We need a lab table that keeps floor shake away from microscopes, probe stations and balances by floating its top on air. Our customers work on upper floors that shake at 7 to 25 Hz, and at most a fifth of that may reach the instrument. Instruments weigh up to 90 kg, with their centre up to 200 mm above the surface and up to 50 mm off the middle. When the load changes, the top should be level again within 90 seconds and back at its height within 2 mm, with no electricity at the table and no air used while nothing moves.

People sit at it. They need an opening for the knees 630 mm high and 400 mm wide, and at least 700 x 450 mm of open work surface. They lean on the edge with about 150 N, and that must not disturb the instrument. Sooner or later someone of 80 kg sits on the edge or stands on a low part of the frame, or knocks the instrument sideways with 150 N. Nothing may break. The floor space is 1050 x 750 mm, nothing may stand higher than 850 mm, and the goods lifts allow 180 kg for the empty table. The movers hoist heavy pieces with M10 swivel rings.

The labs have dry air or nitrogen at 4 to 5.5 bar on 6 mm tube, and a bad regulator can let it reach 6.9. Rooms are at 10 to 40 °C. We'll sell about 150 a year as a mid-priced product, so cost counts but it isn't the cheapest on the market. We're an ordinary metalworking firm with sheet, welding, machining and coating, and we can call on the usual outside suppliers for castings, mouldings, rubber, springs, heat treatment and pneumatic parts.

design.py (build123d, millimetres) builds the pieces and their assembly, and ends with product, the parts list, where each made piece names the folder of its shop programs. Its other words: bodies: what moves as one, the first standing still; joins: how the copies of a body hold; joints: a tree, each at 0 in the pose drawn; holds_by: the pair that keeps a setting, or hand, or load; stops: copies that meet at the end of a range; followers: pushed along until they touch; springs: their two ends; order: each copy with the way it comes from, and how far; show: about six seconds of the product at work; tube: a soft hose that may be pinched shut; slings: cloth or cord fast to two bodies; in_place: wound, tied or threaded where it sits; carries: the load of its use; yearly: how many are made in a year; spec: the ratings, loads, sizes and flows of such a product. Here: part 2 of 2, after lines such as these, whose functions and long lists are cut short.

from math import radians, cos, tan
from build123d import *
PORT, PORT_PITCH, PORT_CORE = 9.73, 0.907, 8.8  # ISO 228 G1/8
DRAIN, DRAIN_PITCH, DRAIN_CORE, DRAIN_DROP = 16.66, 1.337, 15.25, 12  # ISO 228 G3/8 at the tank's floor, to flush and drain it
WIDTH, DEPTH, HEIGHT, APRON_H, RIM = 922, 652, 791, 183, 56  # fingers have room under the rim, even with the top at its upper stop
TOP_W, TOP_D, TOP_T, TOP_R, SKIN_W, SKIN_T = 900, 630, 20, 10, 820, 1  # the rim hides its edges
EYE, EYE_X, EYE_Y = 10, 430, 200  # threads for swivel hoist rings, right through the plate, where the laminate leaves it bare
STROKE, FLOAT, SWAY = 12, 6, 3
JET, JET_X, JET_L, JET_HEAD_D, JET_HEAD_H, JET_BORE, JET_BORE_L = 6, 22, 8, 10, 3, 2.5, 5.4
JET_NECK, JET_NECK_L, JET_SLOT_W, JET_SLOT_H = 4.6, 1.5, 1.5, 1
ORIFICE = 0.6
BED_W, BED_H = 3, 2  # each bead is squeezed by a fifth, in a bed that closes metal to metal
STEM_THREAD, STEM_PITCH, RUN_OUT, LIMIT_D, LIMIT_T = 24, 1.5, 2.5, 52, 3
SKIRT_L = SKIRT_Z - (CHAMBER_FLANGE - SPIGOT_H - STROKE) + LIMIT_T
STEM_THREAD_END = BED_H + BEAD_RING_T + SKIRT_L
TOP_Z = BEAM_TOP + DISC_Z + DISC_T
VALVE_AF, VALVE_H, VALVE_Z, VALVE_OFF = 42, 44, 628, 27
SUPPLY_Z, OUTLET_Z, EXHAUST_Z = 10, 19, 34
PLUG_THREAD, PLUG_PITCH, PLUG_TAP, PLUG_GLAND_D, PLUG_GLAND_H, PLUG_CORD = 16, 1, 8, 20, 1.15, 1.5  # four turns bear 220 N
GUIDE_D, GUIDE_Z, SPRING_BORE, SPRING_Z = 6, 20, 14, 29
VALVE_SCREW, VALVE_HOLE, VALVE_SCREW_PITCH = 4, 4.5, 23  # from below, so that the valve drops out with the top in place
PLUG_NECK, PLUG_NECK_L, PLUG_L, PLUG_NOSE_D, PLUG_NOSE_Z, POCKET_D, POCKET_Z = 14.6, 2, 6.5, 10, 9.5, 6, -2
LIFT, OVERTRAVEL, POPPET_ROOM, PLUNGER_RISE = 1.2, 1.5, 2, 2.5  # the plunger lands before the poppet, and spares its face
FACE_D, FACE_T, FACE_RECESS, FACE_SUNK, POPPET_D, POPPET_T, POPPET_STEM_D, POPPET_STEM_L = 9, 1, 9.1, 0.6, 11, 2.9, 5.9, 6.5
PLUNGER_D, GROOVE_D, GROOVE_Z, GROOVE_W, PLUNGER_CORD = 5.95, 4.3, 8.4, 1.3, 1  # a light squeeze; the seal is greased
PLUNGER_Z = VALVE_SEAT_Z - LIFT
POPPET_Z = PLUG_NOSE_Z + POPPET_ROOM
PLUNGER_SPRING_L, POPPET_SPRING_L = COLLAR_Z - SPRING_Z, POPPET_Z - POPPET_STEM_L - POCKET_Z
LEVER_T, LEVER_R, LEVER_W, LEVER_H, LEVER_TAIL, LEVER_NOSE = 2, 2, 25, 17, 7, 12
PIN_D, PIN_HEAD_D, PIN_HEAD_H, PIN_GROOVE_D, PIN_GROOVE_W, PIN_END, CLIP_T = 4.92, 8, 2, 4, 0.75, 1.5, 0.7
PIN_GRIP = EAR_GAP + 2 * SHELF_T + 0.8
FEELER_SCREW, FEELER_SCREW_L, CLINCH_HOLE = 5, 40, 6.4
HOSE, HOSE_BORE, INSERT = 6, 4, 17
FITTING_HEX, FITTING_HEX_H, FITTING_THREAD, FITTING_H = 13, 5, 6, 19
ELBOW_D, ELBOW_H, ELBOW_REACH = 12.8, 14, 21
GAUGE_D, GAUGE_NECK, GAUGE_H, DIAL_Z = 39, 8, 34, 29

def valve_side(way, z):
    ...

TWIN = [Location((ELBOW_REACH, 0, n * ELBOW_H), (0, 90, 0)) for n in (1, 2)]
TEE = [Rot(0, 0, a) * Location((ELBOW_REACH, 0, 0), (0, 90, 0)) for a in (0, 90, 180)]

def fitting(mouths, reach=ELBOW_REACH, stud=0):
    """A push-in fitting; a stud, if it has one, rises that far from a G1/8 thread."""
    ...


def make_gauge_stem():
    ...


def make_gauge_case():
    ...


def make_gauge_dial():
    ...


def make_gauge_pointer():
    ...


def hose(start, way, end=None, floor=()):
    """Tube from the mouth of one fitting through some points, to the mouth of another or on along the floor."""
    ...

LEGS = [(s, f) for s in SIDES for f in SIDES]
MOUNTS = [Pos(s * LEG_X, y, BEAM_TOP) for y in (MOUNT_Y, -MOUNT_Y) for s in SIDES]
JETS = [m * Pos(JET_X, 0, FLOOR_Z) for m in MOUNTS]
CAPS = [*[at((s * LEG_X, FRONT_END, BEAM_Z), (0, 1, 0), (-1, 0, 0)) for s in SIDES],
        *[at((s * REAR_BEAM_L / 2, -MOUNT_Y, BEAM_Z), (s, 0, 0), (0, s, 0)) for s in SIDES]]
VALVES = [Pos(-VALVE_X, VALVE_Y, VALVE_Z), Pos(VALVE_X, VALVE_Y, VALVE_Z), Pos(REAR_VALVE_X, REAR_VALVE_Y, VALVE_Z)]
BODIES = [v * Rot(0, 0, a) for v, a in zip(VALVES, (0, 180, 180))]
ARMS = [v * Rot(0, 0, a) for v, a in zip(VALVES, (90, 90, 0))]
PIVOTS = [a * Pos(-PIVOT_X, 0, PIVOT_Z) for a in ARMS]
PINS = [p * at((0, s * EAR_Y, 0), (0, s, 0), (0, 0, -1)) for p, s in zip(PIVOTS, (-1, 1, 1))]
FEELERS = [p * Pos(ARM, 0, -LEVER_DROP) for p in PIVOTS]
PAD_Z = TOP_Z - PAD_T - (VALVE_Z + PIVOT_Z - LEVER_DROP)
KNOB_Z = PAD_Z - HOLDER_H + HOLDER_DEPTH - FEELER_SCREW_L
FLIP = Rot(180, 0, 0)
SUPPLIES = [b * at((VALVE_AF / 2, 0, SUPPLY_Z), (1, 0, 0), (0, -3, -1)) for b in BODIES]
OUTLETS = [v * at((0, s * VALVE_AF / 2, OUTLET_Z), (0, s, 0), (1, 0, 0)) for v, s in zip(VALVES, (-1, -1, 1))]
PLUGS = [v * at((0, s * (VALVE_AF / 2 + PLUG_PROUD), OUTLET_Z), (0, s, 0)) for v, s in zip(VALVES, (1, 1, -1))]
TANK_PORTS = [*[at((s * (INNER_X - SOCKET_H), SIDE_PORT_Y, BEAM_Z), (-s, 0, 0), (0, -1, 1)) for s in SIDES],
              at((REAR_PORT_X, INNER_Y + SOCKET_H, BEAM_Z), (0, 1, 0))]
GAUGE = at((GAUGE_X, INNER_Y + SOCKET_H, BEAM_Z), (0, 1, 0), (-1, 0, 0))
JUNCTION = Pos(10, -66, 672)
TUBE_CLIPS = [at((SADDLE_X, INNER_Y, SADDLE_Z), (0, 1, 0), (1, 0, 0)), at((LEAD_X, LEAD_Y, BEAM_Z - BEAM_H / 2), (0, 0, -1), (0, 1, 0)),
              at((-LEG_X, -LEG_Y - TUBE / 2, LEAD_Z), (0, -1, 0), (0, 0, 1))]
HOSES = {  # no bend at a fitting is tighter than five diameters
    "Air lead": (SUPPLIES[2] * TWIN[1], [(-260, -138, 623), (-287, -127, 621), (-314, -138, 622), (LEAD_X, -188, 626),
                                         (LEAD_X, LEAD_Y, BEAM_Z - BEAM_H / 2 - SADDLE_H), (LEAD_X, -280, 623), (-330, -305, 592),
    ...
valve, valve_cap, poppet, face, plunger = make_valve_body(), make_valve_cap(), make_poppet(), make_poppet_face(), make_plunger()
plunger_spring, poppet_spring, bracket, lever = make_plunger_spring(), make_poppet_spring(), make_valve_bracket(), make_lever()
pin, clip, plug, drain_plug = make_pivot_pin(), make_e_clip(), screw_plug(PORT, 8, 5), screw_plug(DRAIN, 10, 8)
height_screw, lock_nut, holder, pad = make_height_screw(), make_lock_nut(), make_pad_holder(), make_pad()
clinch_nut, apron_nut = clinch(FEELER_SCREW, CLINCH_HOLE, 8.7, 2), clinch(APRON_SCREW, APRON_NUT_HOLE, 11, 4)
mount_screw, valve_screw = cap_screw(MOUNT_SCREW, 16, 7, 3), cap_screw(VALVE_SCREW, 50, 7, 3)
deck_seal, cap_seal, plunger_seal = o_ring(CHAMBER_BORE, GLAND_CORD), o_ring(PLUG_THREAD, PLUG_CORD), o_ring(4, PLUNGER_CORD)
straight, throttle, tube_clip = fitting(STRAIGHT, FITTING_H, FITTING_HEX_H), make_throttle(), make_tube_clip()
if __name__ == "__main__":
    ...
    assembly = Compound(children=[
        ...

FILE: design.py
        *[v * Pos(0, 0, PLUNGER_Z - FACE_T) * face for v in VALVES],  # Poppet face
        *[v * Pos(0, 0, PLUNGER_Z) * plunger for v in VALVES],  # Plunger
        *[v * Pos(0, 0, PLUNGER_Z + GROOVE_Z + GROOVE_W / 2) * plunger_seal for v in VALVES],  # Plunger seal
        *[v * Pos(0, 0, SPRING_Z) * plunger_spring for v in VALVES],  # Plunger spring
        *[p * plug for p in PLUGS],  # Port plug
        *[a * Pos(0, 0, VALVE_H) * bracket for a in ARMS],  # Valve bracket
        *[v * p * FLIP * valve_screw for v in VALVES for p in GridLocations(VALVE_SCREW_PITCH, VALVE_SCREW_PITCH, 2, 2)],  # Valve screw
        *[p * lever for p in PIVOTS],  # Lever
        *[p * pin for p in PINS],  # Pivot pin
        *[p * Pos(0, 0, -PIN_GRIP - CLIP_T) * clip for p in PINS],  # Pin clip
        *[f * Pos(0, 0, LEVER_T) * clinch_nut for f in FEELERS],  # Clinch nut
        *[f * FLIP * lock_nut for f in FEELERS],  # Lock nut
        *[f * Pos(0, 0, KNOB_Z) * FLIP * height_screw for f in FEELERS],  # Height screw
        *[f * Pos(0, 0, PAD_Z) * holder for f in FEELERS],  # Pad holder
        *[f * Pos(0, 0, PAD_Z) * pad for f in FEELERS],  # Feeler pad
        *[p * straight for p in SUPPLIES[:2] + OUTLETS[:2] + TANK_PORTS[2:]],  # Straight fitting
        *[p * throttle for p in TANK_PORTS[:2] + OUTLETS[2:]],  # Throttle elbow
        SUPPLIES[2] * fitting(TWIN, stud=2 * ELBOW_H + ELBOW_D / 2),  # Twin elbow-1
        JUNCTION * fitting(TEE),  # Tee-1
        *[c * tube_clip for c in TUBE_CLIPS],  # Tube clip
        GAUGE * make_gauge_stem(),  # Gauge stem-1
        GAUGE * make_gauge_case(),  # Gauge case-1
        GAUGE * make_gauge_dial(),  # Gauge dial-1
        GAUGE * make_gauge_pointer(),  # Gauge pointer-1
        hose(*HOSES["Air lead"]),  # Air lead-1
        hose(*HOSES["Main tube"]),  # Main tube-1
        hose(*HOSES["Left feed tube"]),  # Left feed tube-1
        hose(*HOSES["Right feed tube"]),  # Right feed tube-1
        hose(*HOSES["Left tank tube"]),  # Left tank tube-1
        hose(*HOSES["Right tank tube"]),  # Right tank tube-1
        hose(*HOSES["Rear tank tube"]),  # Rear tank tube-1
    ])


# ---------------------------------------------------------------- product
def copies(name, *numbers):
    return [f"{name}-{n}" for n in numbers]


def made(names, material, finish, **more):
    return {name: {"folder": name.lower().replace(" ", "_"), "material": material, "finish": finish, **more} for name in names.split(", ")}


def thread(male, d, pitch, z0, z1):
    return [{"male": male, "d": d, "pitch": pitch, "from": [0, 0, z0], "to": [0, 0, z1]}]


def put(names, way, travel=60):
    return {"put": names.split(", ") if isinstance(names, str) else names, "from": list(way), "travel": travel}


def axis_of(place):
    return tuple(round(c, 6) for c in place.z_axis.direction)


def point(place, z=0):
    return list((place * Pos(0, 0, z)).position)


STEEL, ALUMINIUM, BLUE = "mild steel S235", "aluminium 6061-T6", "#4a83ab paint"
ABOVE, BELOW = (0, 0, 1), (0, 0, -1)
MOST_BAR = 6.9
FOUR, THREE = (1, 2, 3, 4), (1, 2, 3)
TANKS = ["Left beam-1", "Right beam-1", "Rear beam-1", "Rear beam-1"]
LEG_NAMES = ["Rear leg-1", "Front leg-1", "Rear leg-2", "Front leg-2"]
GAUGE_PARTS = ["Gauge stem-1", "Gauge case-1", "Gauge dial-1", "Gauge pointer-1"]
G18 = {"material": "brass", "finish": "nickel", "threads": thread(True, PORT, PORT_PITCH, 0, -FITTING_THREAD)}
GAUGE_NAME = "back-entry pressure gauge 40, 0 to 7 bar, G1/8"
HOSE_ENDS = {"Air lead": ["Twin elbow-1"], "Main tube": ["Twin elbow-1", "Tee-1"],
             "Left feed tube": ["Straight fitting-1", "Tee-1"], "Right feed tube": ["Straight fitting-2", "Tee-1"],
             "Left tank tube": ["Straight fitting-3", "Throttle elbow-1"], "Right tank tube": ["Straight fitting-4", "Throttle elbow-2"],
             "Rear tank tube": ["Throttle elbow-3", "Straight fitting-5"]}


def side_frame(n, s):
    rear, front = 2 * n - 1, 2 * n
    return {"group": f"side frame {n}", "steps": [
        {"put": [f"Side rail-{n}"]}, put(f"Rear leg-{n}", (0, -1, 0)), put(f"Front leg-{n}", (0, 1, 0)),
        put(copies("Foot plate", rear, front), BELOW), put(copies("Head plate", rear, front), ABOVE), put(f"Rail pad-{n}", (-s, 0, 0))]}


def tank(name, numbers, *more):
    """A beam is welded tight and leak-tested on its own; once the top frame is whole, its seats are machined and it is flushed."""
    return {"group": name.lower(), "steps": [
        {"put": [f"{name}-1"]}, *more, *[step for n in numbers for step in (
            put(f"End cap-{n}", axis_of(CAPS[n - 1])), put(f"Port socket-{n}", axis_of((TANK_PORTS + [GAUGE])[n - 1]), 20),
            put(f"@chamber {n}", ABOVE, 150))], put(f"Valve bracket-{numbers[0]}", ABOVE)]}


def mount(n):
    return [{"group": f"piston {n}", "steps": [{"put": [f"Piston-{n}"]},
                                               *[put(f"{name}-{n}", BELOW, 150) for name in ("Diaphragm", "Bead ring", "Deck ring", "Skirt")]]},
            {"group": f"rod {n}", "steps": [{"put": [f"Support rod-{n}"]}, put(f"Load disc-{n}", ABOVE), put(f"Centring ring-{n}", BELOW)]},
            put(f"Jet-{n}", ABOVE), put(f"Deck seal-{n}", ABOVE), put(f"@piston {n}", ABOVE, 160), put(f"Clamp ring-{n}", ABOVE),
            put(copies("Mount screw", *range(6 * n - 5, 6 * n + 1)), ABOVE), put(f"Bearing plate-{n}", ABOVE, 160), put(f"@rod {n}", ABOVE, 160)]


def levelling_valve(n):
    return [{"group": f"plunger {n}", "steps": [{"put": [f"Plunger-{n}"]}, put(f"Plunger seal-{n}", BELOW)]},
            {"group": f"cap {n}", "steps": [{"put": [f"Valve cap-{n}"]}, put(f"Cap seal-{n}", ABOVE), put(f"Poppet spring-{n}", ABOVE),
                                            put(f"Poppet-{n}", ABOVE), put(f"Poppet face-{n}", ABOVE)]},
            {"group": f"valve {n}", "steps": [{"put": [f"Valve body-{n}"]}, put(f"@cap {n}", BELOW), put(f"Plunger spring-{n}", ABOVE),
                                              put(f"@plunger {n}", ABOVE), put(f"Port plug-{n}", axis_of(PLUGS[n - 1])),
                                              put(f"Strainer-{n + 3}", axis_of(SUPPLIES[n - 1]))]},
            {"group": f"knob {n}", "steps": [{"put": [f"Height screw-{n}"]}, put(f"Lock nut-{n}", ABOVE)]},
            {"group": f"lever {n}", "steps": [{"put": [f"Lever-{n}"]}, put(f"Clinch nut-{n}", ABOVE), put(f"@knob {n}", BELOW),
                                              put(f"Pad holder-{n}", ABOVE), put(f"Feeler pad-{n}", ABOVE)]},
            put(f"@valve {n}", BELOW, 80), put(copies("Valve screw", *range(4 * n - 3, 4 * n + 1)), BELOW), put(f"@lever {n}", ABOVE),
            put(f"Pivot pin-{n}", axis_of(PINS[n - 1])), put(f"Pin clip-{n}", ABOVE)]


product = {
    "name": "Pneumatic vibration isolation table",
    "yearly": 150,
    "pieces": {
        **made("Front leg, Rear leg, Foot plate, Side rail, Head plate, Rail pad, Rear rail, Riser, End cap, Blank cap, Valve bracket", STEEL, BLUE),
        **made("Rail end plate", STEEL, BLUE, folder="flange_plate"), **made("Apron bracket", STEEL, "zinc steel"),
        **made("Left beam, Right beam, Rear beam", "structural steel S355", BLUE),
        **made("Rear wall, Front wall, Side wall", STEEL, BLUE), **made("Lever", "steel DC01", BLUE),
        **made("Name plate", "aluminium 5052-H32", "black paint"), **made("Rating plate", "aluminium 5052-H32", "aluminium"),
        **made("Top plate", STEEL, "#33302e paint"), **made("Laminate", "phenolic laminate", "#f4f3ec plastic"),
        **made("Chamber, Chamber tail, Port socket", STEEL, BLUE),
        **made("Jet", "brass C360", "brass", threads=thread(True, JET, 1, -JET_NECK_L, -JET_L)),
        **made("Deck ring, Clamp ring, Bead ring, Load disc, Pad holder", ALUMINIUM, "aluminium"),
        **made("Piston", ALUMINIUM, "aluminium", threads=thread(True, STEM_THREAD, STEM_PITCH, -BED_H - RUN_OUT, -STEM_THREAD_END)),
        **made("Skirt", ALUMINIUM, "aluminium", threads=thread(False, STEM_THREAD, STEM_PITCH, 0, -SKIRT_L)),
        **made("Poppet face", "rubber NBR", "black rubber"), **made("Centring ring", "foam", "black rubber"),
        **made("Bearing plate, Support rod", "tool steel O1", "blackened steel"),
        **made("Plunger, Pivot pin", "stainless steel 303", "stainless steel"),
        **made("Plunger spring, Poppet spring", "stainless steel 304", "stainless steel"),
        **made("Valve body", ALUMINIUM, "black anodised aluminium", threads=thread(False, PLUG_THREAD, PLUG_PITCH, PLUG_GLAND_H, PLUG_TAP)),
        **made("Valve cap", ALUMINIUM, "black anodised aluminium", threads=thread(True, PLUG_THREAD, PLUG_PITCH, PLUG_NECK_L, PLUG_L)),
        **made("Poppet", "brass C360", "brass"),
        "Rail screw": {"bought": "ISO4762 M10x16", "finish": "blackened steel"},  # holds in pad and leg, which are tapped as one
        "Head screw": {"bought": "ISO4762 M10x20", "finish": "blackened steel"},
        "Bracket screw": {"bought": "ISO4762 M10x25", "finish": "blackened steel"}, "Bracket washer": {"bought": "ISO7089 M10"},
        "Apron screw": {"bought": "ISO7380 M6x12", "finish": "blackened steel"},
        "Mount screw": {"bought": "ISO4762 M4x16"}, "Valve screw": {"bought": "ISO4762 M4x50"},
        "Height screw": {"bought": "knurled thumb screw M5 x 40, with collar, head 20 x 11.5", "material": "stainless steel 303",
                         "finish": "stainless steel", "grams": 20, "threads": thread(True, FEELER_SCREW, 0.8, 0, -FEELER_SCREW_L)},
        "Lock nut": {"bought": "DIN466 M5"}, "Pin clip": {"bought": "DIN6799 4"},
        "Clinch nut": {"bought": "CLINCH M5"}, "Apron nut": {"bought": "CLINCH M6"},
        "Feeler pad": {"bought": "self-adhesive pad of microcellular polyurethane foam, 12 kPa at 25%", "material": "foam", "finish": "black rubber", "grams": 1},
        "Diaphragm": {"bought": "rolling diaphragm with two beads, nitrile on polyester fabric, bore 54, piston 40, wall 0.4, 10 bar",
                      "material": "rubber NBR", "finish": "black rubber", "grams": 3.5},
        "Strainer": {"bought": "sintered polyethylene filter disc 9 x 4.5, pores 50 um", "material": "HDPE", "finish": "white plastic", "grams": 0.1},
        "Deck seal": {"bought": "ORING 58x2", "material": "rubber NBR"},
        "Cap seal": {"bought": "ORING 16x1.5", "material": "rubber NBR"}, "Plunger seal": {"bought": "ORING 4x1", "material": "rubber NBR"},
        # Plugs, jets, skirts and gauge go in with thread sealant; the fittings bring their own O-rings, which are not drawn
        "Port plug": {"bought": "taper screw plug DIN906 R1/8, steel, hexagon socket 5", "material": STEEL, "finish": "blackened steel",
                      "grams": 3.6, "threads": thread(True, PORT, PORT_PITCH, 0, -8)},
        "Drain plug": {"bought": "taper screw plug DIN906 R3/8, steel, hexagon socket 8", "material": STEEL, "finish": "blackened steel",
                       "grams": 13.6, "threads": thread(True, DRAIN, DRAIN_PITCH, 0, -10)},
        "Straight fitting": {"bought": "push-in pneumatic fitting G1/8, 6 mm tube, straight, 10 bar", "grams": 14, **G18},
        "Throttle elbow": {"bought": "push-in elbow with two-way needle throttle G1/8, 6 mm tube, 10 bar", "grams": 22, **G18},
        "Twin elbow": {"bought": "push-in double banjo elbow G1/8, 2 x 6 mm tube, 10 bar", "grams": 28, **G18},
        "Tee": {"bought": "push-in union tee, 3 x 6 mm tube, 10 bar", "material": "PBT", "finish": "white plastic", "grams": 8},
        "Tube clip": {"bought": "self-adhesive clip for 6 mm tube", "material": "PA6", "finish": "white plastic", "grams": 1},
        "Gauge stem": {"bought": GAUGE_NAME, "material": "brass", "finish": "brass", "grams": 23, "threads": thread(True, PORT, PORT_PITCH, 0, -8)},
        "Gauge case": {"bought": GAUGE_NAME, "material": STEEL, "finish": "chrome", "grams": 47},
        "Gauge dial": {"bought": GAUGE_NAME, "material": "aluminium", "finish": "white paint", "grams": 1.5},
        "Gauge pointer": {"bought": GAUGE_NAME, "material": "aluminium", "finish": "black paint", "grams": 0.15},
        **{name: {"bought": "polyurethane air tube 6 x 4, 10 bar", "material": "TPU", "finish": "#efe9e0 plastic", "tube": HOSE} for name in HOSES},
    },
    "bodies": {
        "frame": ["Rear beam-1"], "pointer": ["Gauge pointer-1"],
        "top": ["Top plate-1", "Laminate-1"] + [f"{name}-{n}" for n in FOUR for name in (
            "Piston", "Bead ring", "Skirt", "Bearing plate", "Support rod", "Centring ring", "Load disc")],
        **{f"lever {n}": [f"{name}-{n}" for name in ("Lever", "Clinch nut", "Lock nut", "Height screw", "Pad holder", "Feeler pad")] for n in THREE},
        **{f"plunger {n}": [f"Plunger-{n}", f"Plunger seal-{n}"] for n in THREE},
        **{f"poppet {n}": [f"Poppet-{n}", f"Poppet face-{n}"] for n in THREE},
    },
    "joins": [  # welds are MIG, at the thin tails TIG; those of the tanks are tight all round; the beads are not drawn
        *[[leg, f"{name}-{n}", "weld"] for n, leg in enumerate(LEG_NAMES, 1) for name in ("Foot plate", "Head plate")],
        *[[f"{a}-{n}", f"{b}-{n}", "weld"] for n in (1, 2) for a, b in (("Front leg", "Side rail"), ("Rear leg", "Side rail"), ("Rear leg", "Rail pad"))],
        *[["Rear rail-1", f"Rail end plate-{n}", "weld"] for n in (1, 2)],
        *[[TANKS[i], f"Riser-{n}", "weld"] for n, i in enumerate((2, 0, 2, 1), 1)],
        *[[beam, f"Blank cap-{n}", "weld"] for n in (1, 2) for beam in (TANKS[n - 1], "Rear beam-1")],
        *[[TANKS[n - 1], f"{name}-{n}", "weld"] for n in FOUR for name in ("End cap", "Chamber", "Chamber tail", "Port socket")],
        *[[TANKS[n - 1], f"Valve bracket-{n}", "weld"] for n in THREE],
        *[[wall, f"Side wall-{n}", "weld"] for wall in ("Rear wall-1", "Front wall-1") for n in (1, 2)],
        ["Name plate-1", "Front wall-1", "glue"], ["Rating plate-1", "Rear beam-1", "glue"], ["Laminate-1", "Top plate-1", "glue"],
        *[[f"{a}-{n}", f"{b}-{n}", how] for n in FOUR for a, b, how in (
            ("Chamber tail", "Chamber", "weld"), ("Load disc", "Support rod", "press"), ("Support rod", "Bearing plate", "rests"),
            ("Apron nut", "Apron bracket", "press"))],
        *[["Top plate-1", f"Load disc-{n}", "rests"] for n in FOUR],
        *[[f"{a}-{n}", f"{b}-{n}", how] for n in THREE for a, b, how in (
            ("Poppet face", "Poppet", "glue"), ("Clinch nut", "Lever", "press"), ("Feeler pad", "Pad holder", "glue"),
            ("Pad holder", "Height screw", "rests"), ("Strainer", "Port socket", "press"))],
        *[[f"Strainer-{n + 3}", f"Valve body-{n}", "press"] for n in THREE],
        ["Tube clip-1", "Rear beam-1", "glue"], ["Tube clip-2", "Rear beam-1", "glue"], ["Tube clip-3", "Rear leg-1", "glue"],
        *[[f"{name}-1", end, "clamp"] for name, ends in HOSE_ENDS.items() for end in ends],  # by the collet of each push-in fitting
    ],
    "joints": [
        # The top lies loose on the discs; it also tilts
        {"name": "float", "type": "slide", "on": "frame", "moves": "top", "at": point(MOUNTS[0]), "axis": ABOVE, "range": [0, STROKE], "holds_by": "load"},
        {"name": "pointer", "type": "hinge", "on": "frame", "moves": "pointer", "at": point(GAUGE, DIAL_Z), "axis": [0, -1, 0], "range": [0, 270],
         "holds_by": "load"},
        *[{"name": f"lever {n}", "type": "hinge", "on": "frame", "moves": f"lever {n}", "at": point(p), "axis": axis_of(p * Rot(90, 0, 0)),
           "range": [-3.1, 5.1]} for n, p in enumerate(PIVOTS, 1)],  # the plunger's travel; with the top off, a hand can lift it further
        *[{"name": f"{name} {n}", "type": "slide", "on": "frame", "moves": f"{name} {n}", "at": point(v, z), "axis": ABOVE, "range": [-fall, rise]}
          for name, z, fall, rise in (("plunger", SPRING_Z, OVERTRAVEL, PLUNGER_RISE), ("poppet", POPPET_Z, POPPET_ROOM, LIFT))
          for n, v in enumerate(VALVES, 1)],
    ],
    "stops": [
        {"joint": "float", "at": 0, "between": ["Load disc-1", "Clamp ring-1"]},
        {"joint": "float", "at": STROKE, "between": ["Skirt-1", "Deck ring-1"]},
        *[{"joint": f"plunger {n}", "at": PLUNGER_RISE, "between": [f"Plunger-{n}", f"Valve bracket-{n}"]} for n in THREE],
        *[{"joint": f"plunger {n}", "at": -OVERTRAVEL, "between": [f"Plunger-{n}", f"Valve body-{n}"]} for n in THREE],
        *[{"joint": f"poppet {n}", "at": LIFT, "between": [f"Poppet face-{n}", f"Valve body-{n}"]} for n in THREE],
        *[{"joint": f"poppet {n}", "at": -POPPET_ROOM, "between": [f"Poppet-{n}", f"Valve cap-{n}"]} for n in THREE],
    ],
    "followers": [{"joint": f"{joint} {n}", "between": [f"{a}-{n}", b.format(n)], "toward": 1} for n in THREE for joint, a, b in (
        ("lever", "Feeler pad", "Top plate-1"), ("plunger", "Plunger", "Lever-{}"), ("poppet", "Poppet face", "Plunger-{}"))],
    "springs": [{"copy": f"{name.capitalize()} spring-{n}", "from": ["frame", point(v, z)], "to": [f"{name} {n}", point(v, z + length)]}
                for name, z, length in (("plunger", SPRING_Z, PLUNGER_SPRING_L), ("poppet", POCKET_Z, POPPET_SPRING_L)) for n, v in enumerate(VALVES, 1)],
    "slings": [[f"Diaphragm-{n}", "frame", "top"] for n in FOUR],  # rubbered cloth, fast to piston and clamp ring, which folds as it rolls
    "order": [
        side_frame(1, -1), side_frame(2, 1),
        {"group": "rear rail", "steps": [{"put": ["Rear rail-1"]}, put("Rail end plate-1", (-1, 0, 0)), put("Rail end plate-2", (1, 0, 0))]},
        *[{"group": f"chamber {n}", "steps": [{"put": [f"Chamber-{n}"]}, put(f"Chamber tail-{n}", BELOW)]} for n in FOUR],
        tank("Left beam", [1], put("Blank cap-1", (0, -1, 0))), tank("Right beam", [2], put("Blank cap-2", (0, -1, 0))), tank("Rear beam", [3, 4]),
        # The risers are welded last, screwed to the jig that the head plates are drilled from
        {"group": "top frame", "steps": [{"put": ["@rear beam"]}, put("@left beam", (0, 1, 0)), put("@right beam", (0, 1, 0)), put(copies("Riser", *FOUR), BELOW, 100)]},
        {"group": "apron", "steps": [{"put": ["Rear wall-1"]}, put(copies("Side wall", 1, 2), (0, 1, 0)), put("Front wall-1", (0, 1, 0))]},
        *[{"group": f"bracket {n}", "steps": [{"put": [f"Apron bracket-{n}"]}, put(f"Apron nut-{n}", (-s, 0, 0), 10)]} for n, (s, _) in enumerate(LEGS, 1)],
        {"group": "top", "steps": [{"put": ["Top plate-1"]}, put("Laminate-1", ABOVE)]},
        {"put": ["@side frame 1"]}, put("@rear rail", (1, 0, 0)), put("@side frame 2", (1, 0, 0)),
        put(copies("Rail screw", 1, 2), (1, 0, 0)), put(copies("Rail screw", 3, 4), (-1, 0, 0)),
        put("@top frame", ABOVE, 100), *[put(f"@bracket {n}", BELOW) for n in FOUR],
        *[put(copies(name, *FOUR), BELOW) for name in ("Head screw", "Bracket washer", "Bracket screw")],
        *[put(f"Drain plug-{n}", axis_of(c), 15) for n, c in enumerate(CAPS, 1)],
        *[put(f"Strainer-{n}", axis_of(p), 15) for n, p in enumerate(TANK_PORTS, 1)],
        *[step for n in FOUR for step in mount(n)],
        *[step for n in THREE for step in levelling_valve(n)],
        *[put(f"Straight fitting-{n}", axis_of(p), 10) for n, p in enumerate(SUPPLIES[:2] + OUTLETS[:2] + TANK_PORTS[2:], 1)],
        *[put(f"Throttle elbow-{n}", axis_of(p), 10) for n, p in enumerate(TANK_PORTS[:2] + OUTLETS[2:], 1)],
        put("Twin elbow-1", (-1, 0, 0), 10), put(GAUGE_PARTS, (0, 1, 0), 20), put("Rating plate-1, Tube clip-1", (0, 1, 0), 10),
        put("Tube clip-2", BELOW, 10), put("Tube clip-3", (0, -1, 0), 10),
        # The soft tubes are bent by hand and pushed into their fittings
        {"put": ["Main tube-1"], "in_place": "threaded"}, put("Tee-1", (1, 0, 0), 30),
        *[{"put": [f"{name}-1"], "in_place": "threaded"} for name in HOSES if name != "Main tube"],
        put("@top", ABOVE), put("@apron", ABOVE, 200),
        put(copies("Apron screw", 1, 2), (-1, 0, 0)), put(copies("Apron screw", 3, 4), (1, 0, 0)), put("Name plate-1", (0, 1, 0)),
    ],
    "show": [{"move": {"float": z, "pointer": a}, "seconds": s} for z, a, s in (
        (FLOAT, 50, 1.5), (1, 55, 0.5), (FLOAT, 110, 1.2), (11, 105, 0.6), (FLOAT, 50, 1.2), (0, 0, 1))],
    "carries": [{"on": ["Top plate-1"], "newtons": 1100}, {"on": ["Front wall-1"], "newtons": 200}],
    "spec": {
        "size": [WIDTH, None, HEIGHT], "grams": 157000, "bar": MOST_BAR, "range_c": [10, 40], "meets": ["dry air", "nitrogen"],
        "wetted": TANKS[:3] + [f"{name}-1" for name in ("Port socket", "Strainer", "Chamber", "Chamber tail", "Jet", "Deck ring", "Diaphragm", "Piston",
                                                        "Bead ring", "Skirt", "Valve body", "Valve cap", "Poppet", "Poppet face", "Plunger")],
        "mates": [["Valve body-3", "G1/8", point(SUPPLIES[2]), axis_of(SUPPLIES[2])], ["Port socket-4", "G1/8", point(GAUGE), axis_of(GAUGE)],
                  ["Top plate-1", "M10", [EYE_X, EYE_Y, TOP_Z + TOP_T], [0, 0, 1]]],
        "loads": [{"in": name, "bar": MOST_BAR} for name in TANKS[:3] + ["Chamber-1", "Chamber tail-1", "Diaphragm-1", "Valve body-1"]],
        "work": [{"drive": "float", "by": "fluid", "out": "plunger 1", "travel": 2.3}],
        "flows": [
            {"of": "air", "bar": 5.5, "in": point(SUPPLIES[0], -3), "out": point(OUTLETS[0], -3), "open": {"float": 0}, "shut": {"float": FLOAT + 1}},  # fill
            {"of": "air", "bar": 3, "in": point(OUTLETS[0], -3), "out": point(BODIES[0] * valve_side((1, 0), EXHAUST_Z).location, -3),
             "open": {"float": STROKE}, "shut": {"float": FLOAT}},  # vent
            {"of": "air", "bar": 3, "in": point(JETS[0], -JET_L - 2), "out": point(JETS[0], JET_HEAD_H + 1), "bore": ORIFICE}],  # damping
    },
}
